A packaging group moves finished goods between the floors of its plants, and people now walk every pallet to the lift and back. It wants a driverless pallet stacker that takes a pallet at floor level or from a low stand, rides the lift on its own and sets the pallet down on another floor. It must find its way without changes to the floor, work among people on foot, and let a worker move it by hand control when it is stuck.

The plants are dry and heated, with smooth concrete floors. The trucks charge themselves at 24 V docks between jobs, or from a hand-plugged charger. The plants' own fitters service them with hand tools and a workshop hoist. The group buys for many sites, so this is a mid-priced product: cost counts, but so do stoppages.

| Need | Target or limit |
|---|---|
| Rated load | 1,500 kg, centred 600 mm from the fork face, up to 1,500 mm high with its pallet |
| Pallet | 1,200 x 1,000 mm; three runners along the 1,200 mm side, no cross boards below; entry 100 mm high; middle runner 145 mm wide, outer ones 700 mm apart inside |
| Fork height, raised | at least 700 mm |
| Lifting speed, laden | at least 100 mm/s |
| Travel speed | at least 1.2 m/s empty, 1.0 m/s laden |
| Lift cabin and door | at most 2,000 mm long with pallet, 1,200 wide, 2,100 high |
| Own mass | at most 850 kg (2,500 kg lifts) |
| Outer turning radius | at most 1,550 mm |
| Ground clearance | at least 20 mm |
| Step at the lift door | 10 mm, laden, also from a standstill |
| Running time | one 8 h shift, with charging between jobs |
| Safety | ISO 3691-4 |
| Volume | 200 a year |

The designer's answer:

## What the lift cabin leaves for the truck

The pallet takes 1,200 of the 2,000 mm, so the body gets 800 mm. That decides how the load is carried.

| Choice | Taken | Rejected, and why |
|---|---|---|
| Carrying the load | Forks over two support legs | Counterweight: 850 kg at most 800 mm behind an axle at the fork face gives 680 kg m against the load's 1,500 x 0.6 = 900. It tips. |
| Lifting | Short ram with chains, 2:1 | Direct ram for 610 mm: about 720 closed and 1,330 out. From the mast's foot its rod would rise to about 1,400, through the plate that closes the mast at 1,232. |
| Steering | One steered, driven wheel | Two driven wheels steering by speed difference: the legs' fixed rollers would be dragged sideways in every turn. |

The legs run on the floor between the pallet's runners. The forks measure 570 outside and 210 between, with their top at 90 when down and 790 when up.

## Where the weight goes

The leg rollers' pivots lie 1,108 behind the steering axis and the load centre 939. The truck weighs an estimated 730 kg, centred about 237 behind that axis.

- Leg rollers: 14.7 x 939/1,108 + 7.2 x 237/1,108 = 14.0 kN, or 7.0 kN a leg.
- Drive wheel: 14.7 + 7.2 - 14.0 = 7.9 kN, before the casters take a share.
- Sideways I allow a tenth of the load, 1.5 kN. On a 1,500 mm load it acts about 635 above the lower thrust pads, so an upper pad, 380 higher than these, takes 1.5 x 635/380 = 2.5 kN.

## Legs and forks inside 90 mm of height

Each leg is a box 122 wide and 47 deep: two 15 mm bars joined by 12 mm plates. At the knee it is 56 deep, and 7.0 kN x 784 mm over 38,000 mm³ gives 144 MPa. A 25 mm gusset ties each outer knee to the mast.

Each fork has two 25 mm ribs, 62 deep at the root. The ribs alone see 7.36 kN x 585 mm / 32,000 mm³ = 134 MPa. The curves of knee and heel are higher, an estimated 228 and 200 MPa, and need strain gauges. All of this is S355. In travel the sideways 1.5 kN acts about 920 up, and can put 1.5 x 920/390 = 3.5 kN more on one leg. That is half as much again, or about 342 MPa in the knee's curve, where the bars yield at 355. Before release the legs' true share and their fatigue must be worked out, and the knees thickened inward if the margin stays so thin, as the forks' ribs pass only 4 mm outside the bars.

Two 80 mm rollers sit in a rocker at each leg's end, so four share the load at 3.5 kN each. Windows in the forks clear them when a rocker tilts.

## Ram, chains and mast

The carriage weighs about 140 kg, so the ram pushes 2 x (14.7 + 1.4) = 32.2 kN. On a 55 mm bore that is 136 bar plus friction; the pack gives 180. Its 8 l/min moves the ram at 56 mm/s and the forks at 112. Each chain carries 8 kN against a breaking load of 49.

The carriage's rollers stand 380 apart. Load and chains form a couple of 14.7 kN x 640 mm, so each of the four rollers takes 12.4 kN. The upper ones reach 1,225 at full lift, which sets the mast's top at 1,232. Two closed valves in line hold the load without power.

## Turning and driving one wheel

| Axis | Needs | Has |
|---|---|---|
| Traction | 2,230 kg x 9.81 x 0.02 = 440 N | 4.8 N m x 25.43 x 0.94 = 115 N m, 1,000 N at the 230 mm tyre; peak 2,600 N |
| Steering, standing | 0.7 x 7.9 kN x 19 mm = 105 N m | 1.27 N m x 200 x 0.87 = 220 N m |
| Lift | 16.1 kN plus friction | 17.5 kN rated, 20 peak |

Two spur stages stand beside the wheel in an iron case. A four-point slewing ring carries the wheel load. The drive sweeps a radius of 156, which leaves 7 to the bulkhead and 9 to the skirt. Two heels on the drive plate butt on the bulkhead and hold the first gap wherever welding has left the webs.

The spring-applied brake gives 10 x 25.43 / 0.115 = 2.2 kN, or at most 0.31 g on the empty truck. Two sprung casters, 518 apart, steady the nose.

## Seeing over and under the pallet

The navigation lidar's window starts at 1,852. In travel the fork top is at 270, so the pallet's foot hangs about 170 up and a 1,500 mm load ends at 1,670, below the lidar. The two safety scanners look out at 118, under pallet and forks. They stand 85 out from the side plates, whose rear edges, 266 further back, bound their view of what is behind the truck. So the two views meet 499 x 266/85 = 1,562 behind the scanners, and the pallet ends at 1,582. At 50 out they would meet only about 890 past the pallet, and someone close behind its middle would go unseen. A rubber safety edge runs round the front and stays 25 outside the scanners' guards. That makes the truck 1,124 wide and leaves 38 a side in the lift door.

## Pieces, materials and processes at 200 a year

| Pieces | Material | Process, and what it asks |
|---|---|---|
| Bulkhead, side plates, legs, forks | S355 | Laser cut, some bent, welded; bores that must line up are reamed after welding |
| Mast channels | S355 | Sawn from rolled section |
| Gantry posts, beam | S235 | Sawn tube; the posts mitred on top |
| Gear case, cover | cast iron | Sand cast, with draft and 2 mm of stock; gear centres bored in one set-up |
| Gears except the ring gear, layshaft | 16MnCr5 | Turned, hobbed, case-hardened |
| Ring gear, other shafts, sheaves, pivot pins | 42CrMo4 | Turned; the ring gear hobbed |
| Motor housing, cap | aluminium 6061-T6 | Turned, each bearing seat in one chucking with the fit that joins the two |
| Thrust pads | acetal | Turned |
| Yellow cover, deck | ABS | Vacuum formed in 3 mm; the side walls have draft |
| Screen housing | ABS | Injection moulded for its screw bosses and bezel |
| Turn lenses | resin | Printed |

Bought: battery (24 V, 180 Ah), power pack, cylinder, chains, frameless motor, brake, steering servo, slewing ring, wheels, casters, drivers, controllers, sensors and the hand pendant.

## Cables that have to move

Six cables hang in a free coil round the steering axis and drop through the ring gear's 80 mm bore, so ±95° only winds the coil. Two cables to the carriage hang in a loop behind the bulkhead that rises half as far as the forks. The pressure hose passes the bulkhead through a grommet. The head's leads run down inside the posts.

## Building it and getting back in

1. Weld chassis, carriage and gantry. Fit rockers and casters.
2. Build the drive on the bench, slide it in from the front, shim it and bolt it down. Screw on the skirt.
3. Fit the cylinder, lower the carriage into the mast from above, then add crosshead and chains.
4. Bolt on the gantry, which closes the mast.
5. Fit power pack, battery and electrical plate, then bumper, scanners, cover and deck.

For service the deck comes off first, then the cover; the units behind come out to the front. With bumper and skirt off as well, wheel, brake and oil plugs lie open. Two lifting eyes take the hoist.

## Check against the brief

The knee's strength, the scanners' fields for the longest stop and the buyer's answer on the step hold up the release.

| Target | Verdict |
|---|---|
| 1,500 kg at 600 mm | To be tested: the sums give 144 MPa in the legs and 134 in the forks, with more in the curves of knee and heel, and most in the knee under a sideways force |
| Load height | Met in travel. A tall load raised to a stand hides the lidar's rear view and tips more easily; speed is then held to 0.3 m/s, and stability is to be tested |
| Pallet entry 100 high, 700 wide, runner 145 | Met: 90 high, 570 over, 210 between |
| Fork height, at least 700 | Met: 790 |
| Lifting speed | 112 mm/s at the pump's rated flow; to be tested laden |
| Travel speed | 1.4 m/s empty by gearing; 1.0 laden to be tested |
| Length, width, height, at most 2,000, 1,200, 2,100 | Met: 1,789 with pallet, 1,124, 1,900 |
| Own mass | 730 kg estimated; to be weighed |
| Turning radius, at most 1,550 | Met: 1,400 about the leg rollers |
| Ground clearance, at least 20 | Met: 24 under the rocker plates |
| 10 mm step | **Missed laden from a standstill** |
| 8 h shift | 4.3 kWh allows 540 W on average; to be tested |
| ISO 3691-4 | To be tested, once the scanners' fields are set for the longest stop |
| Lift rides, hand control, finding its way, charging | Radio link, pendant, navigation lidar, dock contacts and hand-charging socket fitted; to be tested |
| Mid price | Not costed; a moulding tool for 200 screen housings a year needs a close look |

**The step.** An 80 mm roller needs 7.0 kN x √(40² - 30²)/30 = 6.2 kN for each pair abreast, and the drive pulls 2.6. At 0.3 m/s the truck brings 100 J against the 70 J that lift the rockers 5 mm, so it needs a run-up. The drive wheel stalls there too: once the casters lift clear it needs about 7.9 kN x √(115² - 106²) = 350 N m and has 300, so it takes the same run-up, for 79 J. Rollers that climb it on 2.6 kN would be about 320 mm across, and forks that enter at 90 leave no room for them. Once stopped at the step, the truck must back off at least 50 mm and come again: 100 J / (2.6 - 0.4) kN = 45 mm. Does the buyer accept that as a start from a standstill?

**Tyre wear.** As the drive tyre wears, a fitter takes one 1 mm shim from each caster per millimetre. That is a recurring job, the price of simple casters, and the buyer has yet to be asked about it. Even before a shim is due, the casters, preloaded to 1.6 kN each, can leave the only braked wheel 7.2 x 871/1,108 - 2 x 1.6 = 2.5 kN on the empty truck, which grips for at most 0.7 x 2.5 = 1.8 kN of braking, not 2.2; each missed shim takes more. Before release the scanners' fields must be set for the longest stop measured with a shim overdue, empty and laden (2.2 kN / 2,230 kg = only 1.0 m/s²). The service plan has the fitter measure the tyre, and take out the shims that are due, at every service.

design.py (build123d, millimetres) builds the pieces and their assembly, and ends with product, the parts list, where each made piece names the folder of its shop programs. Its other words: bodies: what moves as one, the first standing still; joins: how the copies of a body hold; joints: a tree, each at 0 in the pose drawn; stops: copies that meet at the end of a range; couples: gears, screws, belts and cables; rolls: how it runs on the floor; springs: their two ends; cables: drawn only; order: each copy with the way it comes from, and how far; show: about six seconds of the product at work; along: threaded on before the wire is fixed; carries: the load of its use; yearly: how many are made in a year; spec: the ratings, loads, sizes and flows of such a product; drives: what moves each axis; tools: tool points with their payload. Part 1 of 6:

FILE: design.py
"""Driverless pallet stacker, 1.5 t: one steered drive wheel, two casters, forks over two support legs, a short chain mast."""

import functools
import math

from build123d import *


# Standard parts
PITCH = {3: 0.5, 4: 0.7, 5: 0.8, 6: 1, 8: 1.25, 10: 1.5, 12: 1.75, 16: 2, 20: 2.5}
CLEAR = {3: 3.4, 4: 4.5, 5: 5.5, 6: 6.6, 8: 9, 10: 11, 12: 13.5, 16: 17.5}
CAP_HEAD = {3: (5.5, 2.5), 4: (7, 3), 5: (8.5, 4), 6: (10, 5), 8: (13, 6), 10: (16, 8), 12: (18, 10)}  # head, key
HEX_HEAD = {6: (10, 4)}  # flats, height
BUTTON_HEAD = {4: (7.6, 2.5), 5: (9.5, 3), 6: (10.5, 4), 8: (14, 5)}
DOG_POINT = {6: (4, 3)}  # ISO 4028: diameter, length
BEARINGS = {6203: (17, 40, 12), 6204: (20, 47, 14), "NJ 203": (17, 40, 12), "NNF 5005": (25, 47, 30)}
CIRCLIPS = {6: (5.7, 0.7), 15: (14.3, 1), 25: (23.9, 1.2), 35: (33, 1.5)}  # DIN 471: groove, thickness
PANEL_THREAD, PANEL_HOLE, FINE_PITCH = 22, 22.5, 1.5  # IEC 60947-5-1 push-button hole
SENSOR_THREAD, SENSOR_PITCH = 12, 1
WELD_NUTS, RIVET_NUTS = {5: (10, 4, 7), 6: (11, 5, 8)}, {5: (7, 11), 6: (9, 13)}  # DIN 929: flats, height, hole; blind rivet nuts: hole, length
TIGHT, SNUG = 0.012, 0.02  # bearing seats: k5 on the fast shafts; m5 on the wheel shaft and N7 in housings
SLIP = 0.02  # g6, for rings that stand still under their load, and for keyed hubs

# Plan of the nose, shared by cover, deck, skirt and bumper: a bow between two slanted flats
BOW_R, BOW = 1500, 6
SEAM_Y, SEAM_GAP = -337, 2

# Yellow cover
SKIN, COVER_DRAFT, COVER_CORNER, COVER_HEEL_R, COVER_HEEL_DROP = 3, 3, 55, 25, 0.5
COVER_ROWS = [(276, 421, -455), (1034, 414, -452), (1046, 412, -449), (1056, 408, -442), (1084, 392, -408), (1094, 388, -399), (1106, 386, -396), (1215, 386, -396)]  # z, half width, front
COVER_SEAM = [(SEAM_Y, 1030), (-292, 1068), (-292, 1088), (-172, 1215)]  # y, z
SHIELD_TOP, SHIELD_FOOT, SHIELD_TIP, SHIELD_DEPTH, SHIELD_RISE, SHIELD_BLEND = (250, 1074), (199, 432), 412, 8, 12, 12
VENT_Z, VENT_PITCH, VENT_W, VENT_LENGTHS = 366, 29.5, 10, (122, 108, 94)
COVER_SCREW_X, COVER_SCREW_Z, COVER_SIDE_Y, COVER_SIDE_Z = 256, 1164, -350.5, 330
LENS_X, LENS_Z, LENS_T, LENS_GAP = (304, 384), (1044, 1092), 2.5, 0.1
COLLAR_AT, COLLAR, COLLAR_R, COLLAR_END, LIGHT_WAY, LED, LED_SCREWS = (338, 1068), (56, 34), 7, -360, (40, 30), (60, 34, 3), 48
TAB, TAB_T, SLEEVE_D, SLEEVE_HOLES, SLEEVE_L, SLEEVE_FLANGE, SLEEVE_RISE = 30, 6, 10, (14, 10.5), 3.5, (22, 1), 1.3  # the lower holes, beside the hooks, locate the cover; the upper ones float by 2 each way
HOOK_X, HOOK_W, HOOK_T, HOOK_REACH, HOOK_LEGS = 180, 40, 2, 13, (46, 14)

# Deck and screen, in the deck's frame: y from the front rim, z from the rim's plane
DECK_Y, DECK_Z, DECK_TILT = -404, 1184, 8
DECK_HALF, DECK_LENGTH, DECK_H, DECK_DRAFT, DECK_EDGE, DECK_CORNER, DECK_REAR_CORNER = 395, 282, 46, 5, 10, 62, 24
RIM_RISE, RIM_TILT, DISH_HALF, DISH_Y, DISH_CORNER, DISH_DRAFT, DISH_BLEND = 4, 2.5, 319, (24, 260), 36, 15, 4
DECK_PLAY = 0.06  # under the fittings: a formed sheet comes out a little thick
STOP_AT, KEY_AT, BUTTON_AT, SOCKET_AT = (354, 185), (215, 92), (300, 120), (-354, 244)
DECK_SCREW_AT, SCREEN_LEAD_AT, SCREEN_LEAD_HOLE = (235, 236), (0, 160), 24
POD_HALF, POD_Y, POD_TOE, POD_SLOPE, POD_LEAN, POD_WALL, POD_EDGE = 168, (41, 256), 12, 19, 18, 3, 8
POD_SCREW_X, POD_SCREW_Y, POD_SEAT, POD_WELL, POD_DRAFT = 149, (57, 234), 4, 10.5, 1.5
DISPLAY, DISPLAY_BODY, DISPLAY_UP, DISPLAY_PLUG_Y, BEZEL, BEZEL_H = (232, 150), (242, 160, 16), 108, 5, (256, 172), 2
STRAP_Y, STRAP_LEG, STRAP_T, STRAP_SCREWS = (-40, 50), 16, 1.5, (256, 9)
FRAME_T, FRAME_Y, FRAME_NOSE_Y, FRAME_FOOT_Z = 3, (42, 252), -371, 1146
ARCH_Y, ARCH_Z = (-275, -185), 1204

# Chassis
CLEARANCE, MAST_TOP = 50, 1232
WALL_T, WALL_BACK = 15, -100
WALL_FRONT = WALL_BACK - WALL_T
SIDE_X, SIDE_T, SIDE_REAR, SIDE_KINK, SIDE_LEAN, SIDE_BEND_R = 414, 8, -55, 1078, 6.5, 20
SIDE_IN = SIDE_X - SIDE_T
SKIRT_T, SKIRT_FRONT, SKIRT_TOP, SKIRT_HOLE_Z = 6, -449, 288, 110
SCAN_Z, SCAN_H, SCAN_FROM, SCAN_TO = 118, 14, 215, -343  # the scanners look through these slots; their fields meet at the bumper
PORT_AT, PORT_D, PORT_SCREWS = (-205, 1020), 62, 53
HATCH_AT, HATCH, HATCH_SCREWS = (-222, 838), (84, 84), 98
CHARGE_AT, CHARGE, CHARGE_SCREWS, CHARGE_POLES, CONTACT_L, CONTACT_W = (-210, 440), (150, 104, 24), (126, 80), 40, (104, 96), 24
PILOT_DROP, PILOT_HOLE = 32, 16
SIDE_HOLES_AT, SIDE_HOLES, SIDE_HOLE_D = (-205, 328), (92, 26), 16
WEB_X, WEB_T, WEB_FRONT, PLATE_Z, PLATE_T, PLATE_HALF, PLATE_FRONT, PLATE_BORE, PLATE_RECESS = 180, 20, -400, 453, 20, 205, -412, 100, 4
WEB_WINDOW, PLATE_GAP, PLATE_SCREW_Y, PLATE_THREAD = (150, 110), 10, (-175, -210, -378), 23
PAD_Y, PAD_RISE, PLATE_SHIM, PLATE_HEEL_X = ((WEB_FRONT, -356), (-228, -157)), 3, (32, 2), (100, 140)
PAD_Z = PLATE_Z - PLATE_SHIM[1]
SHELF_T, SHELF_WAY_AT, SHELF_NOSE_X, SKIRT_LUG_X, SKIRT_LUG = 15, (365, -165), 345, 300, (56, 60, 10)
HOSE_WAY_Z, HOSE_BEND, LOOP_AT, LOOP_PITCH, LOOP_Y, HEAD_WAY_AT, HEAD_WAY_D, WIRE_WAY_AT = 545, 75, (-145, 724), 7, -80, (264, 1122), 36, (-372, 1000)
ISOLATOR_AT, ISOLATOR_BODY, ISOLATOR_FLANGE, ISOLATOR_SCREWS, ISOLATOR_STUDS = (322, 1175), (50, 45), (96, 56, 4), 80, 26

# Legs and load rollers
FORK_X, LEG_HALF, BAR_T, LEG_Z, LEG_END, LEG_KNEE = 195, 61, 15, (28, 75), 952, 260  # the legs clear a lift's sill that is 20 out of level
LEG_GAP = 2 * (LEG_HALF - BAR_T)
KNEE_Y, KNEE_R, LAND_END, LEG_RAMP = 6, 40, 125, 10
LEG_PLATE_Y, LEG_PLATE_L, LEG_PLATE_T, NOSE_H = (-70, KNEE_Y), 715, 12, 30  # the lower plate runs on past the knee, and ends under the mast
GUSSET_T, GUSSET_END, GUSSET_TOP = 25, 100, 102
PIVOT_Y, PIVOT_Z, PIVOT_D, PIVOT_PLAY, TANDEM = 830, 50, 20, 0.06, 52
PIVOT_GROOVE_AT, PIVOT_GROOVE_D, PIVOT_GROOVE_W = LEG_HALF - BAR_T / 2, 14, 4.5  # a set screw's dog point stands in it and keeps the pin in
PIVOT_SCREW_L, PIVOT_SCREW_BACK = 16, 0.5  # the screw is run down and backed off half a turn, so that no wheel load bears on it
ROLLER_D, ROLLER_W, ROCKER_T, ROCKER_END, BUSH_D, AXLE_END_D, SHIM_T = 80, 70, 8, 16, 23, 16, 1

# Sprung casters. Each spring holds its arm on the lower stop with 1,600 N at the tyre, so the outer caster props the truck at once and with that force;
# above it the arm gives 75 N/mm for 6 mm. With the legs that is 700 N m, or 0.21 g on the empty truck. A shim comes out for each mm that the drive tyre wears
CASTER_X, CASTER_H, CASTER_D, CASTER_W, CASTER_TRAIL, CASTER_PLATE, CASTER_SCREWS = 259, 212, 100, 40, 30, (104, 84, 6), (82, 62)
ARM_PIVOT, ARM_T, ARM_PIN, ARM_PEG, ARM_SWING = (-40, -150), 5, 12, (38, 10), (0, 5)
SPRING, SPRING_Y, SPRING_Z, CASTER_SHIM_T, CASTER_SHIMS = (40, 6.5), 20, (-100, -46), 1, 6  # the spring is 72 long when free
SHELF_Z = CASTER_H + CASTER_SHIMS * CASTER_SHIM_T

# Mast, carriage and forks
LIFT, LIFT_NOW = 700, 180
CHANNEL_X, CHANNEL = FORK_X + LEG_HALF - BAR_T, (104, 50, 12)
MAST_Y = WALL_BACK + CHANNEL[0] / 2
FORK, FORK_TOP, FORK_T, FORK_NOSE, FORK_WINDOW = (1150, 180, 55), 90, 6, 115, (76, 176)  # for a 1200 x 1000 three-runner pallet
ROOT_H, ROOT_Y, HEEL_R = 62, (220, 520), 30
HEEL_GAP, HEEL_GAP_TOP, HEEL_GAP_R = 12, 150, 10  # the back plate stands clear of the heels, so that no seam ends in their curve
BACK_Y, BACK_T, BACK_TOP = 46, 15, 505  # at full lift the plate stays 42 behind the mast head and 27 below it
FORK_END = BACK_Y + BACK_T + FORK[0]
RIB_T, RIB_FRONT, RIB_TOP, RIB_END, RIB_WAY_AT, RIB_WAY_D = 25, -50, 500, FORK_END - 130, (10, 375), 22
LANE_X, LANE_BEND = 90, 15  # the carriage's cables turn between heel and chain, on three diameters of the camera's
FORK_TAPER, FORK_TOE, CONDUIT, CONDUIT_X, CONDUIT_Y, CLIP_X = 45, (122, 24, 10), (8, 1), FORK_X - 44, (150, 1060), 52
TOE_IN, TOE_WELD = math.degrees(math.atan2(FORK_TAPER, FORK_NOSE)), 6  # with its toes the tip has W = 9,900 mm3: 74 MPa under a fork's rated load, 100 out
CHEEK_X, CHEEK_T, CHEEK_FRONT, CHEEK_FOOT, CHEEK_STEP = 169, 15, -88, 68, 30
GUIDE_Z, GUIDE, STUB_D, STUB_COLLAR, PAD_D, PAD_STEM = (105, 485), (35, 79.3, 28), 40, 9, 30, 16
RAM_Y, BARREL_D, BORE_D, ROD_D, BARREL_Z, BARREL_L, FOOT_D, PISTON_Z, PISTON_L = -27, 70, 55, 40, 300, 460, 30, 25, 40
ELBOW_AT, ELBOW_L = (62, -31, 14), 60
PEDESTAL, SEAT_T, FOOT_T, SADDLE_Z, SADDLE_T, SADDLE_HALF, SADDLE_SCREW_X = (80, 5), 20, 20, 725, 15, 52, 44
SHEAVE_Z, SHEAVE_X, SHEAVE_D, SHEAVE_TREAD, SHEAVE_W = 802, 76, 108, 80, 34  # the tread is 5 pitches of the chain
CHAIN_PITCH, CHAIN_D, CHAIN_OUTER_D, CHAIN_W, LEAF_T = 15.875, 15, 13, 20, 2.45  # leaf chain BL534 (ISO 4347 LH1034), laced 3 x 4: heights of inner and outer plates, width over the pins, plates' thickness
STRAND = (SHEAVE_TREAD + CHAIN_D) / 2
CROSSHEAD_D, CROSSHEAD_FLAT, CROSSHEAD_TOP, ROD_END_D, ROD_END_L = 56, 20, 24, 25, 14
KEEPER_T, KEEPER_FOOT, KEEPER_HALF, KEEPER_GAP, KEEPER_REAR, KEEPER_SCREWS, KEEPER_THREAD = 4, 44, 96, 3, 30, 44, 14
LUG, LUG_Z, DEAD_LUG_Z = (44, 46, 20), 200, 640  # the anchor stands 25 off the plate: room for an 8 mm fillet weld beside the nut and its socket
ANCHOR_D, ANCHOR_STUD, ANCHOR_HEAD, ANCHOR_SLOT, ANCHOR_PIN, ANCHOR_RISE = 16, 80, (24, 34), (2.7, 18), (6, 8), 44
LEAF_X = [2 * LEAF_T * k for k in (-1, 0, 1)]  # the plates of an inner link
NUT_H, THIN_NUT_H, GUARD_PIN, GUARD_PIN_UP = 14.8, 8, (4, 24), 6
BLOCK, BLOCK_X = (40, 34, 20), (145, 362)
CAMERA, CAMERA_Z, CAMERA_SCREW_X, PALLET_SWITCH_AT, TIP_TAB, TIP_Y, SPLITTER_AT = (96, 30), 135, 58, (156, 112), (62, 24), 1150, (-150, 440)
LIFT_SWITCH_Z, WIRE_BOX_AT, WIRE_Y, WIRE_TAB_Z = (90, 1205), (-330, 1110), -36, 300

# Steered drive. In its frame z runs along the wheel axle from the steering axis, y upward from the axle
STEER_Y, STEER_RANGE, WHEEL_D, WHEEL_W = -278, 95, 230, 75
FAST_MODULE, FAST_TEETH, SLOW_MODULE, SLOW_TEETH, SLOW_SHIFT, STEER_MODULE, STEER_TEETH, BACKLASH = 1.5, (20, 114), 2.5, (13, 58), 0.3, 2.5, (20, 100), 0.12
LAY_H = SLOW_MODULE * sum(SLOW_TEETH) / 2
MOTOR_H = LAY_H + FAST_MODULE * sum(FAST_TEETH) / 2
SERVO_X = -STEER_MODULE * sum(STEER_TEETH) / 2
CASE_R, CASE_TOP, CASE_TOP_HALF, CASE_WALL, CASE_BACK, CASE_FLOOR, CASE_SPLIT, CASE_DRAFT = 104, 287, 79, 14, 42, 52, 104, 1.2
CASE_FOOT, CASE_FOOT_R, CASE_FOOT_WALL, CASE_FOOT_SCREW = 86, 80, 8, 66  # 29 above the floor, higher than the legs
CASE_SHELF, CASE_SHELF_T, CASE_WINDOW, LID_TOP, LID_T, CAST_FILLET, STOCK = -68, 22, 72, 272, 10, 3, 2
HUB_D, HUB_END, TAPER, TAPER_AT, HUB_SHOULDER = 86, -12, (35, 62, 18), (-2, 36), 54
HUB_CORE = (45, 48)  # the hub is cast hollow: diameters at its outer and inner end
CASE_DOWEL, RING_DOWEL = (6, 16, 8), (8, 24, 10)  # diameter, length, depth in the case
CASE_DIAMOND, RING_DIAMOND, DOWEL_ROOM = 5, 6, 2  # holes for the diamond pins' heads; room under a round dowel
DIAMOND_PLAY, DIAMOND_LAND, DIAMOND_FLANK = 0.03, 0.2, 30  # a diamond pin's head: under size, lands in diameters, the flats' angle
DIAMOND_PRESS, DIAMOND_SUNK = 0.012, 0.5  # its shank is n6 in H7, and ends below the joint
LAY_SEAT, LAY_BOSS_D, LAY_GEAR_BORE, BEARING_RELIEF, LAY_FLOAT, LAY_RACE = 47, 58, 20, 30, 0.4, (22.1, 25, 2)  # race: diameter, flange, its width
FLANGE_D, FLANGE_AT, WHEEL_PILOT, WHEEL_PCD, WHEEL_WEB, SEAL_LAND = 100, (-26, -14), 50, 80, 10, 45
WHEEL_GEAR_AT, WHEEL_GEAR_BORE, NUT_AT, NUT_THREAD = (61, 85), 28, 75, 25
WHEEL_GEAR_SEAT, LAY_GEAR_SEAT = WHEEL_GEAR_BORE + 0.05, LAY_GEAR_BORE + 0.04  # both wheels are pressed on over their keys, to bear the brake's torque
FAST_AT, FAST_W, PINION_BORE, BRAKE_HUB_AT = 86, 16, 15, 119
BRAKE_AT, BRAKE_D, BRAKE_L, BRAKE_SINK, BRAKE_PCD, BRAKE_SEAL = 118, 100, 28, 5.5, 88, (26, 7)  # the steered drive sweeps R156: 7 clear of the bulkhead and 9 of the skirt
PLUGS_AT = (0, -68), (0, 40), (-55, 135)  # drain; filler, at the level where both stages dip in the oil; breather
MOTOR_FACE, MOTOR_D, MOTOR_END, MOTOR_SPIGOT, MOTOR_PCD, MOTOR_PAD, MOTOR_WALL, WAVE_H = 40, 132, -82, 70, 92, 108, 17, 1
MOTOR_SEAL = (18, 35, 7)  # its land passes freely through the front bearing
MOTOR_SCREW_ANGLES = (-15, 55, 125, 195)  # all clear of the lay gear
STATOR_D, STATOR_AT, WINDING, ROTOR_D, ROTOR_BORE, CAP_T, CAP_PCD = 115, (-63, -8), 13, 66, 25, 8, 123.5
ENCODER_D, ENCODER_L, ENCODER_BORE, ENCODER_PCD, GLAND_THREAD = 52, 22, 12, 66, 20
WINDING_R, MOTOR_FLAT, LEADS_AT, LEADS_D, BOX, BOX_SCREWS, BOX_GLANDS = 44, 64, 14, 16, (64, 48, 38), 34, 14
COIL_R, COIL_Z, COIL_STEP, COIL_FALL = 64, 680, 8, 50
RING_Z, RING_T, RING_BORE, RING_CORE = WHEEL_D / 2 + CASE_TOP, 22, 80, 26
DOG_R, DOG_SWITCH, DOG_STOP, STOP_BLOCK = 111, 100, 108, (30, 26, 20)  # the switches trip at 96 degrees, the stops meet at 104
SLEW_BORE, SLEW_RACE, SLEW_D, SLEW_H, SLEW_STEP, SLEW_INNER_PCD, SLEW_OUTER_PCD = 96, 148, 200, 28, 5, 120, 176
SLEW_SEAT = SLEW_D + 0.05
SERVO_FLANGE, SERVO_PILOT, SERVO_SCREWS, SERVO_SHAFT, STEER_PINION_W, SERVO_PLUGS = (90, 10), 60, 70, 20, 28, (105, 132, 159)
KEYS = {"wheel": (8, 7, 4, 18), "lay": (6, 6, 3.5, 14), "motor": (5, 5, 3, 12), "steer": (6, 6, 3.5, 25)}  # DIN 6885: width, height, depth in the shaft, length

# Gantry and head
POST_X, POST_Y, POST, POST_WALL, POST_MITRE, BEAM_Z, BEAM_H, WAY_D = 222, -80, 60, 3, 28, 1656, 40, 25
CROWN_HALF, CROWN_Y, CROWN_T, EYE_AT = 385, (-116, 4), 20, (301, -45)
CROWN_WAY_X, CHANNEL_MITRE, CHANNEL_TOP = 234, 25, MAST_TOP - 25
HEAD_Z = BEAM_Z + BEAM_H
HEAD_HALF, HEAD_FRONT, HEAD_CHAMFER, HEAD_H, HEAD_T, HEAD_PLATE_T, HEAD_WAY_X = 187, -385, 45, 106, 2, 3, 120
HEAD_TOP = HEAD_Z + HEAD_H
LID_TAB_Y, LAMP_AT, LAMP_D, LAMP_H = (-300, -125), (-56, 1752), 96, 68
LIDAR_Y, LIDAR_D, LIDAR_H, LIDAR_BASE, LIDAR_PCD = -112, 86, 90, 42, 64
LEVEL_D, LEVEL_T, LEVEL_GAP, LEVEL_PCD, LEVEL_WAY, LID_FIT = 128, 5, 3, 108, 80, 6.2
DOME_Y, DOME_D, DOME_BODY, DOME_SCREWS = -345, 48, (65, 32), 52
ARC_Y, ARC_DROP, ARC_TILT, ARC_D, ARC_YOKE_T, ARC_WAY_Y = -362, 24, 22, 78, 2, -287
TIE_AT, TIE, TIE_SCREWS = (58, -300), (32, 12, 8), 20
ANTENNA_Z, ANTENNA_L, ANTENNA_OUT, ANTENNA_WAY_Z = 1450, 238, 14, 1400
HOLDER_Z, HOLDER_T, HOLDER_W, HOLDER_DROP, GRIP_Y, GRIP_D, GRIP_L, PENDANT = 1545, 4, 60, 40, -176, 34, 115, (86, 96, 70)

# Bumper and low scanners
EDGE_HALF, EDGE_FRONT, EDGE_CORNER, EDGE_END, EDGE, EDGE_Z = 562, -528, 125, -150, (26, 40), 56
CARRIER_Z, CARRIER_T, RAIL_T, RAIL_H = 77, 5, 3, 36
CARRIER_SCREW_X, CARRIER_SCREW_OUT, CARRIER_SCREW_PITCH, CARRIER_SIDE_Y, CARRIER_TAB = 234, 24, 29, -215, (56, 36, 10)
GUARD_Y, GUARD_W, GUARD_Z, GUARD_OUT, GUARD_T, GUARD_R, GUARD_LIP = -315, 84, (88, 218), 123, 5, 8, 70
GUARD_SCREW_Y, GUARD_SCREW_Z, SCANNER_SCREW_DROP, SCANNER_SWING, STEADY_Y = -322, (114, 185), (15, 43), 3, (-17, 26)
SCANNER, SCANNER_OUT, SCANNER_SCREWS, SCANNER_WAY_AT, EDGE_WAY_AT = (62, 60, 42), 85, 36, (-250, 187), (-132, 69)  # so far out, the scanners' views past the side plates meet at the pallet's end

# Battery, power pack and electrics
TRAY_Z, TRAY_T, TRAY_HALF, TRAY_FRONT, TRAY_H, TRAY_FLANGE = 750, 4, 335, -300, 330, 34
BATTERY, CLAMP_W, CLAMP_T = (640, 170, 330), 100, 3
BATTERY_TOP = TRAY_Z + TRAY_T + BATTERY[2]
PANEL_HALF, PANEL_Z, PANEL_T, PANEL_SCREW_X, PANEL_SCREW_Z = 366, (762, 1086), 6, 355, (800, 1000)
PANEL_FRONT = TRAY_FRONT - PANEL_T
PACK_X, PACK_Z, MANIFOLD, HAT_H, HAT_T, HAT_HALF, HAT_SCREWS = 305, 530, (100, 110, 70), 38, 4, 94, (160, 44)
HAT_W = MANIFOLD[2] - 2  # the bracket goes in between the pack's motor and its tank
PACK_Y = WALL_FRONT - HAT_H - MANIFOLD[1] / 2
UNITS = {  # x, z, width, height, depth, screw
    "Traction driver": (-312, 615, 150, 170, 62, 6), "Steering driver": (-312, 372, 110, 130, 46, 5), "Steering fuse": (-312, 478, 60, 20, 26, 4),
    "Main contactor": (-105, 1178, 64, 44, 60, 5), "Main fuse": (105, 1178, 90, 24, 30, 5),
    "Safety controller": (-236, 925, 170, 110, 60, 4), "Converter": (-112, 925, 56, 90, 44, 4),
    "Ethernet switch": (122, 925, 100, 110, 44, 4), "Navigation controller": (262, 925, 160, 130, 52, 5)}
ON_WALL, EAR, EAR_T = ("Traction driver", "Steering driver", "Steering fuse", "Main contactor", "Main fuse"), 14, 4
SOCKETS, SOCKET_PITCH, SOCKET_ROWS = {"Safety controller": (7, 2), "Converter": (2, 1), "Ethernet switch": (4, 1), "Navigation controller": (3, 1)}, 20, (20, 44)  # at each end: sockets in a row, rows
STRIP, STRIP_X, STRIP_Z, STRIP_PITCH = (192, 40, 44), -40, (790, 1058), 12
BOARD, BOARD_AT, BOARD_HOLES, BOARD_CORNER, BOARD_T, STANDOFF, STANDOFF_D, TRUNK_X = (130, 100), (-5, 925), (120, 90), 3, 1.6, 14, 4.2, -77
BOARD_PLUGS = {"Supply and CAN": (-30, -42), "Coils": (30, -42), "Lamps and fan": (-36, 42), "Safety relay": (-11, 42), "Buttons": (10, 42), "Sounder": (36, 42)}


def sin(angle):
    return math.sin(math.radians(angle))


def cos(angle):
    return math.cos(math.radians(angle))


def tan(angle):
    return math.tan(math.radians(angle))


UP, DOWN, FRONT, REAR, RIGHT, LEFT = (0, 0, 1), (0, 0, -1), (0, -1, 0), (0, 1, 0), (1, 0, 0), (-1, 0, 0)
SIDES = (-1, 1)
CUT = Mode.SUBTRACT


def at(x, y, z, way=UP):
    """A place whose z points the given way; on a wall its y points up."""
    way = Vector(way).normalized()
    across = Vector(UP).cross(way)
    return Location(Plane((x, y, z), across if across.length > 1e-6 else RIGHT, way))


def grid(place, width, height, z=0):
    """The corners of a rectangle; its ends, if it has no width or no height."""
    return [place * Pos(x, y, z) for x in sorted({-width / 2, width / 2}) for y in sorted({-height / 2, height / 2})]


def circle(place, pcd, count, start=0, z=0):
    return [place * Rot(0, 0, start + 360 * k / count) * Pos(pcd / 2, 0, z) for k in range(count)]


def seen(frame, places):
    """Places of the product, in a piece's own coordinates."""
    return [frame.inverse() * place for place in places]


def aimed(place, target):
    """A place turned about its z until its x points at another."""
    way = (place.inverse() * target).position
    return place * Rot(0, 0, math.degrees(math.atan2(way.Y, way.X)))


def flat(frame, places):
    return [(place.position.X, place.position.Y) for place in seen(frame, places)]


def both(half):
    """The corners of a symmetric outline, from those of its +x half."""
    return half + [(-p[0], *p[1:]) for p in half[::-1] if p[0]]


def outline(corners):
    """A face through corners (x, y) or (x, y, radius)."""
    points, ends, arcs, edges = [Vector(c[0], c[1]) for c in corners], [], [], []
    for k, (point, corner) in enumerate(zip(points, corners)):
        back, on = (points[k - 1] - point).normalized(), (points[(k + 1) % len(points)] - point).normalized()
        radius, half = corner[2] if len(corner) > 2 else 0, back.get_angle(on) / 2
        ends.append((point + back * (radius / tan(half)), point + on * (radius / tan(half))))
        arcs.append([Edge.make_three_point_arc(ends[-1][0], point + (back + on).normalized() * (radius / sin(half) - radius), ends[-1][1])] if radius else [])
    for k, arc in enumerate(arcs):
        start, end = ends[k][1], ends[(k + 1) % len(ends)][0]
        edges += arc + ([Edge.make_line(start, end)] if (end - start).length > 1e-6 else [])
    face = Face(Wire(edges))
    return face if face.normal_at().Z > 0 else -face


def bent(corners, thickness):
    """The section of a bent sheet that lies to the left of the line through corners (x, y, inside radius)."""
    points, near, far = [Vector(c[0], c[1]) for c in corners], [], []
    ways = [(b - a).normalized() for a, b in zip(points, points[1:])]
    for point, corner, before, after in zip(points, corners, ways[:1] + ways, ways + ways[-1:]):
        shifted = point + Vector(UP).cross(before + after) * (thickness / (1 + before.dot(after)))
        radii = (corner[2] + thickness, corner[2])[::1 if before.cross(after).Z > 0 else -1] if len(corner) > 2 else (0, 0)
        near.append((point.X, point.Y, radii[0]))
        far.append((shifted.X, shifted.Y, radii[1]))
    return outline(near + far[::-1])


def nose(half, front, rear, corner, inset=0, taper=0, seam=SEAM_Y):
    """The corners of the nose's plan, from the rear on +x round the bow; half is its half width at the seam."""
    half, front, bow = half - inset / cos(taper), front + inset, BOW_R - inset
    apex = front - bow * (1 / cos(BOW) - 1)
    x = (half + (apex - seam) * tan(taper)) / (1 - tan(BOW) * tan(taper))
    return both([(half + (rear - seam) * tan(taper), rear), (x, apex + x * tan(BOW), corner - inset), (0, apex, bow)])


def on_bow(front, x, z):
    """A place on the nose's slanted flat, facing out."""
    return at(x, front - BOW_R * (1 / cos(BOW) - 1) + abs(x) * tan(BOW), z, (math.copysign(sin(BOW), x), -cos(BOW), 0))


def teeth(module, count, shift=0, backlash=BACKLASH):
    """An involute spur gear of 20 degrees, with a tooth on +x."""
    pitch = module * count / 2
    base, root, tip = pitch * cos(20), pitch - (1.25 - shift) * module, pitch + (1 + shift) * module
    involute = lambda radius: math.degrees(math.tan(turn := math.acos(min(base / radius, 1))) - turn)
    half = lambda radius: math.degrees((module * (math.pi / 2 + 2 * shift * tan(20)) - backlash) / (2 * pitch)) + involute(pitch) - involute(radius)
    polar = lambda radius, angle: Vector(radius * cos(angle), radius * sin(angle))
    low, edges = max(base, root), []
    for k in range(count):
        middle = 360 * k / count
        for side in SIDES:
            edges.append(Edge.make_spline([polar(r, middle + side * half(r)) for r in (low + (tip - low) * f for f in (0, 0.15, 0.4, 0.7, 1))]))
            if root < low:
                edges.append(Edge.make_line(polar(root, middle + side * half(low)), polar(low, middle + side * half(low))))
        edges.append(Edge.make_three_point_arc(polar(tip, middle - half(tip)), polar(tip, middle), polar(tip, middle + half(tip))))
        edges.append(Edge.make_three_point_arc(polar(root, middle + half(low)), polar(root, middle + 180 / count), polar(root, middle + 360 / count - half(low))))
    face = Face(Wire(edges))
    return face if face.normal_at().Z > 0 else -face


def prism(face, start, end, plane=Plane.XY, mode=Mode.ADD):
    """Extrudes a face that is laid on a plane, between two offsets from it."""
    extrude(plane.offset(start).location * face, end - start, dir=plane.z_dir, mode=mode)


def block(x, y, z, radius=0, mode=Mode.ADD):
    """A box between pairs of coordinates, its upright edges rounded; a single number is a centred size."""
    x, y = (v if isinstance(v, tuple) else (-v / 2, v / 2) for v in (x, y))
    prism(outline([(x[0], y[0], radius), (x[1], y[0], radius), (x[1], y[1], radius), (x[0], y[1], radius)]), *z, mode=mode)


def rod(d, start, end, places=(Location(),), mode=Mode.ADD):
    """Cylinders along the z of each place."""
    with Locations(*[place * Pos(0, 0, (start + end) / 2) for place in places]):
        Cylinder(d / 2, abs(end - start), mode=mode)


def drill(places, d, depth, below=0):
    """Holes that start so far below each place."""
    rod(d, -below - depth, -below, places, CUT)


def tap(places, d, depth, below=0):
    """Blind threads, the core hole three pitches deeper."""
    drill(places, d, depth, below)
    drill(places, d - PITCH[d], depth + 3 * PITCH[d], below)


def turn(profile, mode=Mode.ADD):
    """Revolves corners (diameter, z) or (diameter, z, chamfer) about z."""
    points, corners = [Vector(p[0] / 2, p[1]) for p in profile], []
    for k, (point, given) in enumerate(zip(points, profile)):
        beside = (points[k - 1], points[(k + 1) % len(points)])
        corners += [point + (other - point).normalized() * given[2] for other in beside] if len(given) > 2 else [point]
    revolve(Plane.XZ.location * outline([(c.X, c.Y) for c in corners]), Axis.Z, mode=mode)


def hexagon(flats, start, end, mode=Mode.ADD):
    prism(outline([(flats / 2 / cos(30) * cos(60 * k), flats / 2 / cos(30) * sin(60 * k)) for k in range(6)]), start, end, mode=mode)


def key_shape(key):
    width, _, _, length = KEYS[key]
    return outline([(x * width / 2, y * length / 2, width / 2) for x, y in ((-1, -1), (1, -1), (1, 1), (-1, 1))])


def key_seat(key, shaft, z):
    prism(Pos(0, z) * key_shape(key), shaft / 2 - KEYS[key][2], shaft, Plane.YZ, CUT)


def keyway_top(key, bore):
    return bore / 2 + KEYS[key][1] - KEYS[key][2] + 0.3


def keyway(key, bore, start, end):
    block((0, keyway_top(key, bore)), KEYS[key][0], (start, end), mode=CUT)


def groove(shaft, z, under=SLIP):
    """The corners of a DIN 471 groove in a shaft's profile, from z upward."""
    d, thickness = CIRCLIPS[shaft]
    return [(shaft - under, z), (d, z), (d, z + thickness + 0.1), (shaft - under, z + thickness + 0.1)]


def rounded(width, height, radius):
    return outline(both([(width / 2, -height / 2, radius), (width / 2, height / 2, radius)]))


def swing_slots(places, pivot, d, length, depth):
    """Slots for screws, square to the line from each to the screw that the piece swings about."""
    for place in places:
        way = (place.inverse() * pivot).position
        prism(Rot(0, 0, math.degrees(math.atan2(way.Y, way.X))) * rounded(d, d + length, d / 2), -depth, 0, Plane(place), CUT)


def cover_row(z):
    """Half width and front of the cover at a height."""
    low, high = next(pair for pair in zip(COVER_ROWS, COVER_ROWS[1:]) if pair[1][0] >= z)
    return [a + (b - a) * (z - low[0]) / (high[0] - low[0]) for a, b in zip(low[1:], high[1:])]


def case_corners(inset, top=LID_TOP, corner=20, foot=None):
    """The gear case's outline, or the line so far inside it; foot is the lowest corner, if that differs."""
    return both([foot or (CASE_R - inset, inset - CASE_FOOT, CASE_FOOT_R - inset), (CASE_R - inset, LAY_H + 60, 100 - inset), (CASE_TOP_HALF - inset, MOTOR_H + 20, 60 + inset), (CASE_TOP_HALF - inset, top - inset, max(corner - inset, 8))])


def chamber_corners(inset):
    depth = CASE_FOOT - CASE_FOOT_WALL - inset
    return case_corners(CASE_WALL + inset, foot=(CASE_R - CASE_WALL - inset, -depth, depth))


def head_corners(inset=0, radius=HEAD_T * 2):
    slant = inset * tan(22.5)
    return both([(HEAD_HALF - inset, 0), (HEAD_HALF - inset, HEAD_FRONT + HEAD_CHAMFER + slant, radius), (HEAD_HALF - HEAD_CHAMFER - slant, HEAD_FRONT + inset, radius)])


# Sizes that follow from the others
FRAME_HALF = COVER_SCREW_X + TAB / 2 * cos(BOW) - SLEEVE_L * sin(BOW) + FRAME_T
POST_FOOT = MAST_TOP + CROWN_T
POST_L = HEAD_Z - POST_FOOT - POST / 2 * tan(POST_MITRE)
CONDUIT_Z = FORK_TOP - FORK_T - CONDUIT[0] / 2
ROCKER_IN = ROLLER_W / 2 + SHIM_T
GUIDE_AT = CHEEK_T + STUB_COLLAR
STUB_END = GUIDE_AT + GUIDE[2] + 3.5
ROD_SHOULDER = SHEAVE_Z - CROSSHEAD_FLAT - BARREL_Z
WHEEL_SEAT, CONE_SEAT, CUP_SEAT, LAY_BORE = TAPER_AT[1] + TAPER[2], TAPER[0] + SNUG, TAPER[1] - SNUG, BEARINGS["NJ 203"][1] - SNUG
KEY_AT_WHEEL, KEY_AT_FAST, KEY_AT_BRAKE = (WHEEL_SEAT + NUT_AT - 1) / 2, FAST_AT + FAST_W / 2, BRAKE_HUB_AT + FAST_W / 2
FRONT_BEARING, REAR_BEARING = MOTOR_FACE - BEARINGS[6204][2], MOTOR_END - CAP_T + 4
SWITCH_GAP = 2  # set by the switches' threads, and held by their nuts
STEER_REACH, LIFT_REACH = PLATE_Z + PLATE_T - RING_Z - RING_T - 10 - SWITCH_GAP, CHEEK_FRONT - WALL_FRONT - SWITCH_GAP
CLIPS_AT = (FAST_AT + FAST_W, BRAKE_HUB_AT - 1.1, BRAKE_HUB_AT + FAST_W)

# Frames of the pieces and of the sub-assemblies
DECK = Pos(0, DECK_Y, DECK_Z) * Rot(DECK_TILT, 0, 0)
DECK_TOP = DECK * Pos(0, 0, DECK_H)
RIM = Pos(0, 0, DECK_H + RIM_RISE) * Rot(RIM_TILT, 0, 0)
POD_FACE = Pos(0, POD_Y[0], POD_TOE) * Rot(POD_SLOPE, 0, 0)
SCREEN = DECK_TOP * POD_FACE * Pos(0, DISPLAY_UP)
STRAPS = [SCREEN * Pos(0, y, -POD_WALL - DISPLAY_BODY[2]) * Rot(-POD_SLOPE, 0, 0) for y in STRAP_Y]
WALL = at(0, WALL_BACK, 0, FRONT)
SIDE = {side: Pos(side * SIDE_X, 0, 0) for side in SIDES}
CHANNELS = {side: Pos(side * CHANNEL_X, MAST_Y, CLEARANCE) * Rot(0, 0, 90 * side) for side in SIDES}
PLATE = Pos(0, STEER_Y, PLATE_Z)
AXLE = at(0, STEER_Y, WHEEL_D / 2, RIGHT)
LAY, MOTOR = AXLE * Pos(0, LAY_H) * Rot(0, 0, -90), AXLE * Pos(0, MOTOR_H)
ROTOR = MOTOR * Rot(0, 0, 180 / FAST_TEETH[0])
RING = Pos(0, STEER_Y, RING_Z)
SERVO = Pos(SERVO_X, STEER_Y, PLATE_Z + PLATE_T)
STEER_PINION = Pos(SERVO_X, STEER_Y, RING_Z + 1) * Rot(0, 0, 180 / STEER_TEETH[0])
CARRIAGE = Pos(0, 0, LIFT_NOW)
BACK = CARRIAGE * at(0, BACK_Y + BACK_T, 0, FRONT)
CROSSHEAD = at(0, RAM_Y, SHEAVE_Z + LIFT_NOW / 2, RIGHT)
BARREL = Pos(0, RAM_Y, BARREL_Z)
KEEPER = Pos(0, RAM_Y, SHEAVE_Z + LIFT_NOW / 2 + CROSSHEAD_TOP)
CROWN = Pos(0, 0, MAST_TOP)
CROWN_WAYS = grid(CROWN * Pos(0, POST_Y), 2 * CROWN_WAY_X, 0, CROWN_T)
HEAD_FLOOR, HEAD_LID = Pos(0, 0, HEAD_Z), Pos(0, 0, HEAD_TOP - HEAD_PLATE_T)
TIES = grid(HEAD_FLOOR * Pos(0, TIE_AT[1]), 2 * TIE_AT[0], 0, HEAD_PLATE_T)
LEVEL = Pos(0, LIDAR_Y, HEAD_TOP + LEVEL_GAP)
LIDAR = LEVEL * Pos(0, 0, LEVEL_T)
ARC = Pos(0, ARC_Y, HEAD_Z - ARC_DROP)
HOLDER = Pos(-POST_X, POST_Y - POST / 2, HOLDER_Z)
GRIP = Pos(-POST_X, GRIP_Y, HOLDER_Z)
TRAY = Pos(0, 0, TRAY_Z)
PANEL = at(0, TRAY_FRONT, 0, FRONT)
PCB = PANEL * Pos(*BOARD_AT, STANDOFF)
HAT = at(PACK_X, WALL_FRONT, PACK_Z, FRONT)
PACK = Pos(PACK_X, PACK_Y, PACK_Z)
CARRIER = Pos(0, 0, CARRIER_Z)
PORTS = [at(side * SIDE_X, *PORT_AT, (side, 0, 0)) for side in SIDES]
HATCH_PLACE, CHARGER = at(SIDE_X, *HATCH_AT, RIGHT), at(SIDE_X, *CHARGE_AT, RIGHT)
GUARDS = {side: Pos(side * SIDE_X, GUARD_Y, GUARD_Z[1]) for side in SIDES}
SCANNERS = [GUARDS[side] * Pos(side * SCANNER_OUT, GUARD_T + (SCANNER[0] - GUARD_W) / 2, -GUARD_T - GUARD_R) for side in SIDES]
CASTERS = [Pos(side * CASTER_X, STEER_Y, CASTER_H) for side in SIDES]
CASTER_AXLE, CASTER_PIVOT = at(0, CASTER_TRAIL, CASTER_D / 2 - CASTER_H, RIGHT), at(0, *ARM_PIVOT, RIGHT)
SKIRT_LUGS = [on_bow(SKIRT_FRONT, side * SKIRT_LUG_X, SHELF_Z + SHELF_T) * Pos(0, 0, -SKIRT_T) * Rot(-90, 0, 0) for side in SIDES]
PIVOTS = [at(side * FORK_X, PIVOT_Y, PIVOT_Z, RIGHT) for side in SIDES]
ROLLERS = [pivot * Pos(end * TANDEM, ROLLER_D / 2 - PIVOT_Z) for pivot in PIVOTS for end in SIDES]
STUBS = [CARRIAGE * at(side * CHEEK_X, MAST_Y, z, (side, 0, 0)) for side in SIDES for z in GUIDE_Z]
SHEAVES = [CROSSHEAD * Rot(0, 90 - 90 * side, 0) * Pos(0, 0, SHEAVE_X - SHEAVE_W / 2) for side in SIDES]
LUGS = [*(Pos(side * SHEAVE_X, RAM_Y - STRAND, DEAD_LUG_Z) for side in SIDES), *(CARRIAGE * Pos(side * SHEAVE_X, RAM_Y + STRAND, LUG_Z) * Rot(0, 0, 180) for side in SIDES)]
ANCHORS = [lug * Pos(0, 0, ANCHOR_RISE) for lug in LUGS]
ANCHOR_PINS = [anchor * at(-ANCHOR_HEAD[0] / 2, 0, ANCHOR_HEAD[1] - ANCHOR_PIN[1], RIGHT) for anchor in ANCHORS]
CHAIN_ENDS = [anchor * Pos(0, 0, ANCHOR_HEAD[1] - ANCHOR_PIN[1]) for anchor in ANCHORS]
GUARD_PINS = [anchor * at(0, 0, GUARD_PIN_UP - ANCHOR_STUD, RIGHT) for anchor in ANCHORS]
BLOCKS = [Pos(side * x, WALL_BACK + BLOCK[1] / 2, MAST_TOP - BLOCK[2]) for side in SIDES for x in BLOCK_X]
EYES = [CROWN * Pos(side * EYE_AT[0], EYE_AT[1], CROWN_T) for side in SIDES]
LAMPS = [at(side * HEAD_HALF, *LAMP_AT, (side, 0, 0)) for side in SIDES]
ANTENNAS = [at(side * (POST_X + POST / 2), POST_Y, ANTENNA_Z, (side, 0, 0)) for side in SIDES]
LID_TABS = [Pos(side * (HEAD_HALF - HEAD_T - TAB / 2), y, HEAD_TOP - HEAD_PLATE_T) for side in SIDES for y in LID_TAB_Y]
CARRIER_TABS = [*(on_bow(SKIRT_FRONT, side * CARRIER_SCREW_X, CARRIER_Z) * Rot(-90, 0, 180) for side in SIDES), *(Pos(side * SIDE_X, CARRIER_SIDE_Y, CARRIER_Z) * Rot(0, 0, -90 * side) for side in SIDES)]
STOPS, BUTTONS = ([face * Pos(side * x, y) for side in SIDES] for face, (x, y) in ((DECK * RIM, STOP_AT), (DECK_TOP, BUTTON_AT)))
KEY_SWITCH, SOCKET = DECK_TOP * Pos(*KEY_AT), DECK * RIM * Pos(*SOCKET_AT)
COLLARS = [at(side * COLLAR_AT[0], COLLAR_END, COLLAR_AT[1], REAR) for side in SIDES]
COVER_LEAN = math.degrees(math.atan2(COVER_ROWS[1][2] - COVER_ROWS[0][2], COVER_ROWS[1][0] - COVER_ROWS[0][0]))
HOOKS = [on_bow(cover_row(SKIRT_TOP)[1], side * HOOK_X, SKIRT_TOP) * Pos(0, 0, -SKIN) * Rot(-90, 0, 0) for side in SIDES]
UNIT = {name: at(x, WALL_FRONT if name in ON_WALL else PANEL_FRONT, z, FRONT) for name, (x, z, *_) in UNITS.items()}
STRIPS = [at(STRIP_X, PANEL_FRONT, z, FRONT) for z in STRIP_Z]
WIRE_BOX = at(WIRE_BOX_AT[0], WALL_BACK, WIRE_BOX_AT[1], REAR)

ISOLATOR = at(ISOLATOR_AT[0], WALL_BACK, ISOLATOR_AT[1], REAR)
CAMERA_PLACE, SPLITTER = BACK * Pos(0, CAMERA_Z, BACK_T), BACK * Pos(*SPLITTER_AT, BACK_T)
LIFT_SWITCHES = [at(-CHEEK_X - CHEEK_T / 2, WALL_FRONT, z, FRONT) for z in LIFT_SWITCH_Z]
STEER_SWITCHES = [PLATE * Rot(0, 0, -side * DOG_SWITCH) * Pos(DOG_R, 0, PLATE_T) for side in SIDES]
STEER_STOPS = [PLATE * Rot(0, 0, side * DOG_STOP) * at(DOG_R - 8, side * STOP_BLOCK[0] / 2, -STOP_BLOCK[1] / 2, RIGHT) for side in SIDES]
FORK_TOES = {edge: [CARRIAGE * at(side * FORK_X + edge * (FORK[1] - RIB_T / cos(TOE_IN)) / 2, RIB_END, FORK_TOP - FORK_T, (FORK_NOSE, edge * FORK_TAPER, 0)) for side in SIDES] for edge in SIDES}
CLIPS = grid(BACK * Pos(0, RIB_WAY_AT[1]), 2 * CLIP_X, 0, BACK_T)
LOOP_GLAND = at(LOOP_AT[0], WALL_FRONT, LOOP_AT[1], FRONT)
COVER_SEATS = [*(on_bow(COVER_ROWS[-1][2], side * COVER_SCREW_X, COVER_SCREW_Z) for side in SIDES),
               *(at(side * (cover_row(COVER_SIDE_Z)[0] + (COVER_SIDE_Y - SEAM_Y) * tan(COVER_DRAFT)), COVER_SIDE_Y, COVER_SIDE_Z, (side, -tan(COVER_DRAFT), (COVER_ROWS[0][1] - COVER_ROWS[1][1]) / (COVER_ROWS[1][0] - COVER_ROWS[0][0]))) for side in SIDES)]
PALLET_SWITCHES = [BACK * Pos(side * PALLET_SWITCH_AT[0], PALLET_SWITCH_AT[1], BACK_T) for side in SIDES]
TIP_TABS = [CARRIAGE * at(side * FORK_X, TIP_Y, FORK_TOP - FORK_T - TIP_TAB[1] / 2, FRONT) for side in SIDES]
TERMINALS = MOTOR * at(-MOTOR_FLAT, 0, LEADS_AT, LEFT)
ENCODER_PLUGS = [Rot(0, 0, side * 30) * at(0, 1 - ENCODER_D / 2, 12, FRONT) for side in SIDES]
BRAKE_PLUG = Rot(0, 0, -30) * at(0, BRAKE_D / 2 - 1, 22, REAR)
OIL_PLUGS = [AXLE * Pos(*plug, CASE_SPLIT + LID_T + 2) for plug in PLUGS_AT]
CASE_DOWELS = [AXLE * Pos(side * (CASE_R - CASE_WALL / 2), h, CASE_SPLIT) for side, h in ((-1, 30), (1, 70))]
CASE_JACKS = grid(AXLE * Pos(0, 50, CASE_SPLIT), 2 * CASE_R - CASE_WALL, 0)
RING_DOWELS = [RING * Pos(30, side * 58) for side in SIDES]
STANDOFFS = grid(PANEL * Pos(*BOARD_AT), *BOARD_HOLES)

# Screws: standard, thread, length, and the places under their heads. Those in metal go in with medium thread locker
CASE_LINE = CASE_R - CASE_WALL / 2
SCREWS = {
    "Cover screw": ("ISO7380", 6, 12, [seat * Pos(0, 0, SLEEVE_RISE) for seat in COVER_SEATS]),
    "Deck screw": ("ISO7380", 5, 12, grid(DECK_TOP * Pos(0, DECK_SCREW_AT[1]), 2 * DECK_SCREW_AT[0], 0)),
    "Screen housing screw": ("ISO4762", 5, 16, [DECK_TOP * Pos(side * POD_SCREW_X, y, POD_SEAT) for side in SIDES for y in POD_SCREW_Y]),
    "Screen screw": ("TAPPING", 3.5, 9.5, [screw for strap in STRAPS for screw in grid(strap * Pos(0, STRAP_SCREWS[1]) * Rot(180, 0, 0), STRAP_SCREWS[0], 0, STRAP_T)]),
    "Caster screw": ("ISO4762", 8, 25, [screw for caster in CASTERS for screw in grid(caster * Rot(180, 0, 0), *CASTER_SCREWS, CASTER_PLATE[2])]),
    "Skirt screw": ("ISO4762", 8, 25, [screw for lug in SKIRT_LUGS for screw in grid(lug * Pos(0, SKIRT_LUG[1] - 18), SKIRT_LUG[0] / 2, 0, SKIRT_LUG[2])]),
    "Plate screw": ("ISO4762", 10, 40, [Pos(side * (WEB_X + WEB_T / 2), y, PLATE_Z + PLATE_T) for side in SIDES for y in PLATE_SCREW_Y]),
    "Pivot screw": ("ISO4028", 6, PIVOT_SCREW_L, [Pos(side * (FORK_X + PIVOT_GROOVE_AT), PIVOT_Y, PIVOT_Z + PIVOT_GROOVE_D / 2 + PIVOT_SCREW_BACK + PIVOT_SCREW_L) for side in SIDES]),
    "Wheel screw": ("ISO4762", 10, 20, circle(AXLE * Rot(180, 0, 0), WHEEL_PCD, 5, 0, WHEEL_WEB - FLANGE_AT[0])),
    "Motor screw": ("ISO4762", 6, 20, [MOTOR * Rot(0, 0, angle) * Pos(MOTOR_PCD / 2, 0, CASE_FLOOR - STOCK) for angle in MOTOR_SCREW_ANGLES]),
    "Terminal box screw": ("ISO4762", 4, 10, grid(TERMINALS, 0, BOX_SCREWS, 3)),
    "Motor cap screw": ("ISO4762", 4, 16, circle(MOTOR * Rot(180, 0, 0), CAP_PCD, 4, 45, CAP_T - MOTOR_END)),
    "Encoder screw": ("ISO4762", 3, 8, circle(MOTOR * Rot(180, 0, 0), ENCODER_PCD, 2, 0, CAP_T - MOTOR_END + 2)),
    "Case screw": ("ISO4762", 6, 20, [AXLE * Pos(x, h, CASE_SPLIT + LID_T - STOCK) for x, h in both([(CASE_FOOT_SCREW, -CASE_FOOT_SCREW), (CASE_LINE, 0), (CASE_LINE, 105), (CASE_TOP_HALF - CASE_WALL / 2, 228), (34, LID_TOP - CASE_WALL / 2)])]),
    "Brake screw": ("ISO4762", 5, 30, circle(MOTOR, BRAKE_PCD, 3, 90, BRAKE_AT + BRAKE_L - BRAKE_SINK)),
    "Ring screw": ("ISO4762", 10, 55, circle(RING, SLEW_INNER_PCD, 6, 30, RING_T + SLEW_H - 11)),
    "Slewing screw": ("ISO4762", 10, 35, circle(PLATE, SLEW_OUTER_PCD, 8, 22.5, PLATE_T)),
    "Steering dog": ("ISO4762", 10, 16, [RING * Pos(DOG_R, 0, RING_T)]),
    "Servo screw": ("ISO4762", 8, 25, grid(SERVO, SERVO_SCREWS, SERVO_SCREWS, SERVO_FLANGE[1])),
    "Pinion screw": ("ISO7380", 6, 16, [STEER_PINION * Rot(180, 0, 0) * Pos(0, 0, 2)]),
    "Clamp screw": ("ISO4762", 8, 35, [at(side * SADDLE_SCREW_X, RAM_Y + 20, SADDLE_Z + SADDLE_T / 2, REAR) for side in SIDES]),
    "Crosshead screw": ("ISO4762", 10, 45, [Pos(0, RAM_Y, SHEAVE_Z + LIFT_NOW / 2 + CROSSHEAD_TOP)]),
    "Keeper screw": ("ISO4762", 6, 16, grid(KEEPER, KEEPER_SCREWS, 0, KEEPER_T)),
    "Mast head screw": ("ISO4762", 12, 40, [place * Pos(0, 0, BLOCK[2] + CROWN_T) for place in BLOCKS]),
    "Head lid screw": ("ISO7380", 6, 10, [place * Pos(0, 0, HEAD_PLATE_T) for place in LID_TABS]),
    "Lidar screw": ("ISO4762", 5, 12, circle(LEVEL * Rot(180, 0, 0), LIDAR_PCD, 3, 90)),
    "Level screw": ("ISO7380", 5, 16, circle(LIDAR, LEVEL_PCD, 3, 90)),
    "Dome screw": ("ISO7380", 4, 8, grid(HEAD_LID * Pos(0, DOME_Y), DOME_SCREWS, DOME_SCREWS, HEAD_PLATE_T)),
    "Yoke screw": ("ISO7380", 5, 10, grid(Pos(0, ARC_Y, HEAD_Z - ARC_YOKE_T) * Rot(180, 0, 0), 44, 0)),
    "Saddle screw": ("ISO7380", 4, 8, [screw for tie in TIES for screw in grid(tie * Rot(180, 0, 0), TIE_SCREWS, 0, HEAD_PLATE_T)]),
    "Projector screw": ("ISO7380", 5, 8, [ARC * at(side * (ARC_D / 2 + 2 + ARC_YOKE_T), 0, 0, (side, 0, 0)) for side in SIDES]),
    "Holder screw": ("ISO7380", 5, 12, grid(HOLDER * at(0, -HOLDER_T, 12 - HOLDER_DROP, FRONT), 30, 0)),
    "Carrier screw": ("ISO7380", 8, 16, [screw for tab in CARRIER_TABS for screw in grid(tab * Pos(0, CARRIER_SCREW_OUT), CARRIER_SCREW_PITCH, 0, CARRIER_T)]),
    "Edge screw": ("ISO7380", 5, 8, [*(on_bow(EDGE_FRONT, side * x, EDGE_Z) * Pos(0, 0, -EDGE[0] - RAIL_T) * Rot(0, 180, 0) for side in SIDES for x in (175, 330)), *(at(side * (EDGE_HALF - EDGE[0] - RAIL_T), EDGE_END - 30, EDGE_Z, (-side, 0, 0)) for side in SIDES)]),
    "Steady screw": ("ISO4026", 5, 16, [place * Pos(0, y, 16) for place in SCANNERS for y in STEADY_Y]),
    "Guard screw": ("ISO4017", 6, 12, [at(side * (SIDE_X + GUARD_T), GUARD_SCREW_Y, z, (side, 0, 0)) for side in SIDES for z in GUARD_SCREW_Z]),
    "Scanner screw": ("ISO7380", 5, 12, [screw for place in SCANNERS for drop, width in zip(SCANNER_SCREW_DROP, (SCANNER_SCREWS, 0)) for screw in grid(place * at(0, -SCANNER[0] / 2 - GUARD_T, -drop, FRONT), width, 0)]),
    "Turn LED screw": ("TAPPING", 2.9, 9.5, [screw for collar in COLLARS for screw in grid(collar, LED_SCREWS, 0, LED[2])]),
    "Isolator screw": ("ISO4762", 5, 16, grid(ISOLATOR, ISOLATOR_SCREWS, 0, ISOLATOR_FLANGE[2])),
    "Port screw": ("ISO7380", 4, 10, [screw for port in PORTS for screw in grid(port, PORT_SCREWS, PORT_SCREWS, 3)]),
    "Hatch screw": ("ISO7380", 4, 10, grid(HATCH_PLACE, HATCH_SCREWS, HATCH_SCREWS, 2)),
    "Charge block screw": ("ISO4762", 6, 20, grid(CHARGER, *CHARGE_SCREWS, 13)),
    "Pack screw": ("ISO4762", 10, 20, grid(HAT * Rot(0, 180, 0), 44, 0, HAT_T - HAT_H)),
    "Pack bracket screw": ("ISO4762", 8, 16, grid(HAT, *HAT_SCREWS, HAT_T)),
    "Battery clamp screw": ("ISO4762", 8, 12, grid(at(0, WALL_FRONT - CLAMP_T, BATTERY_TOP + 32, FRONT), 60, 0)),
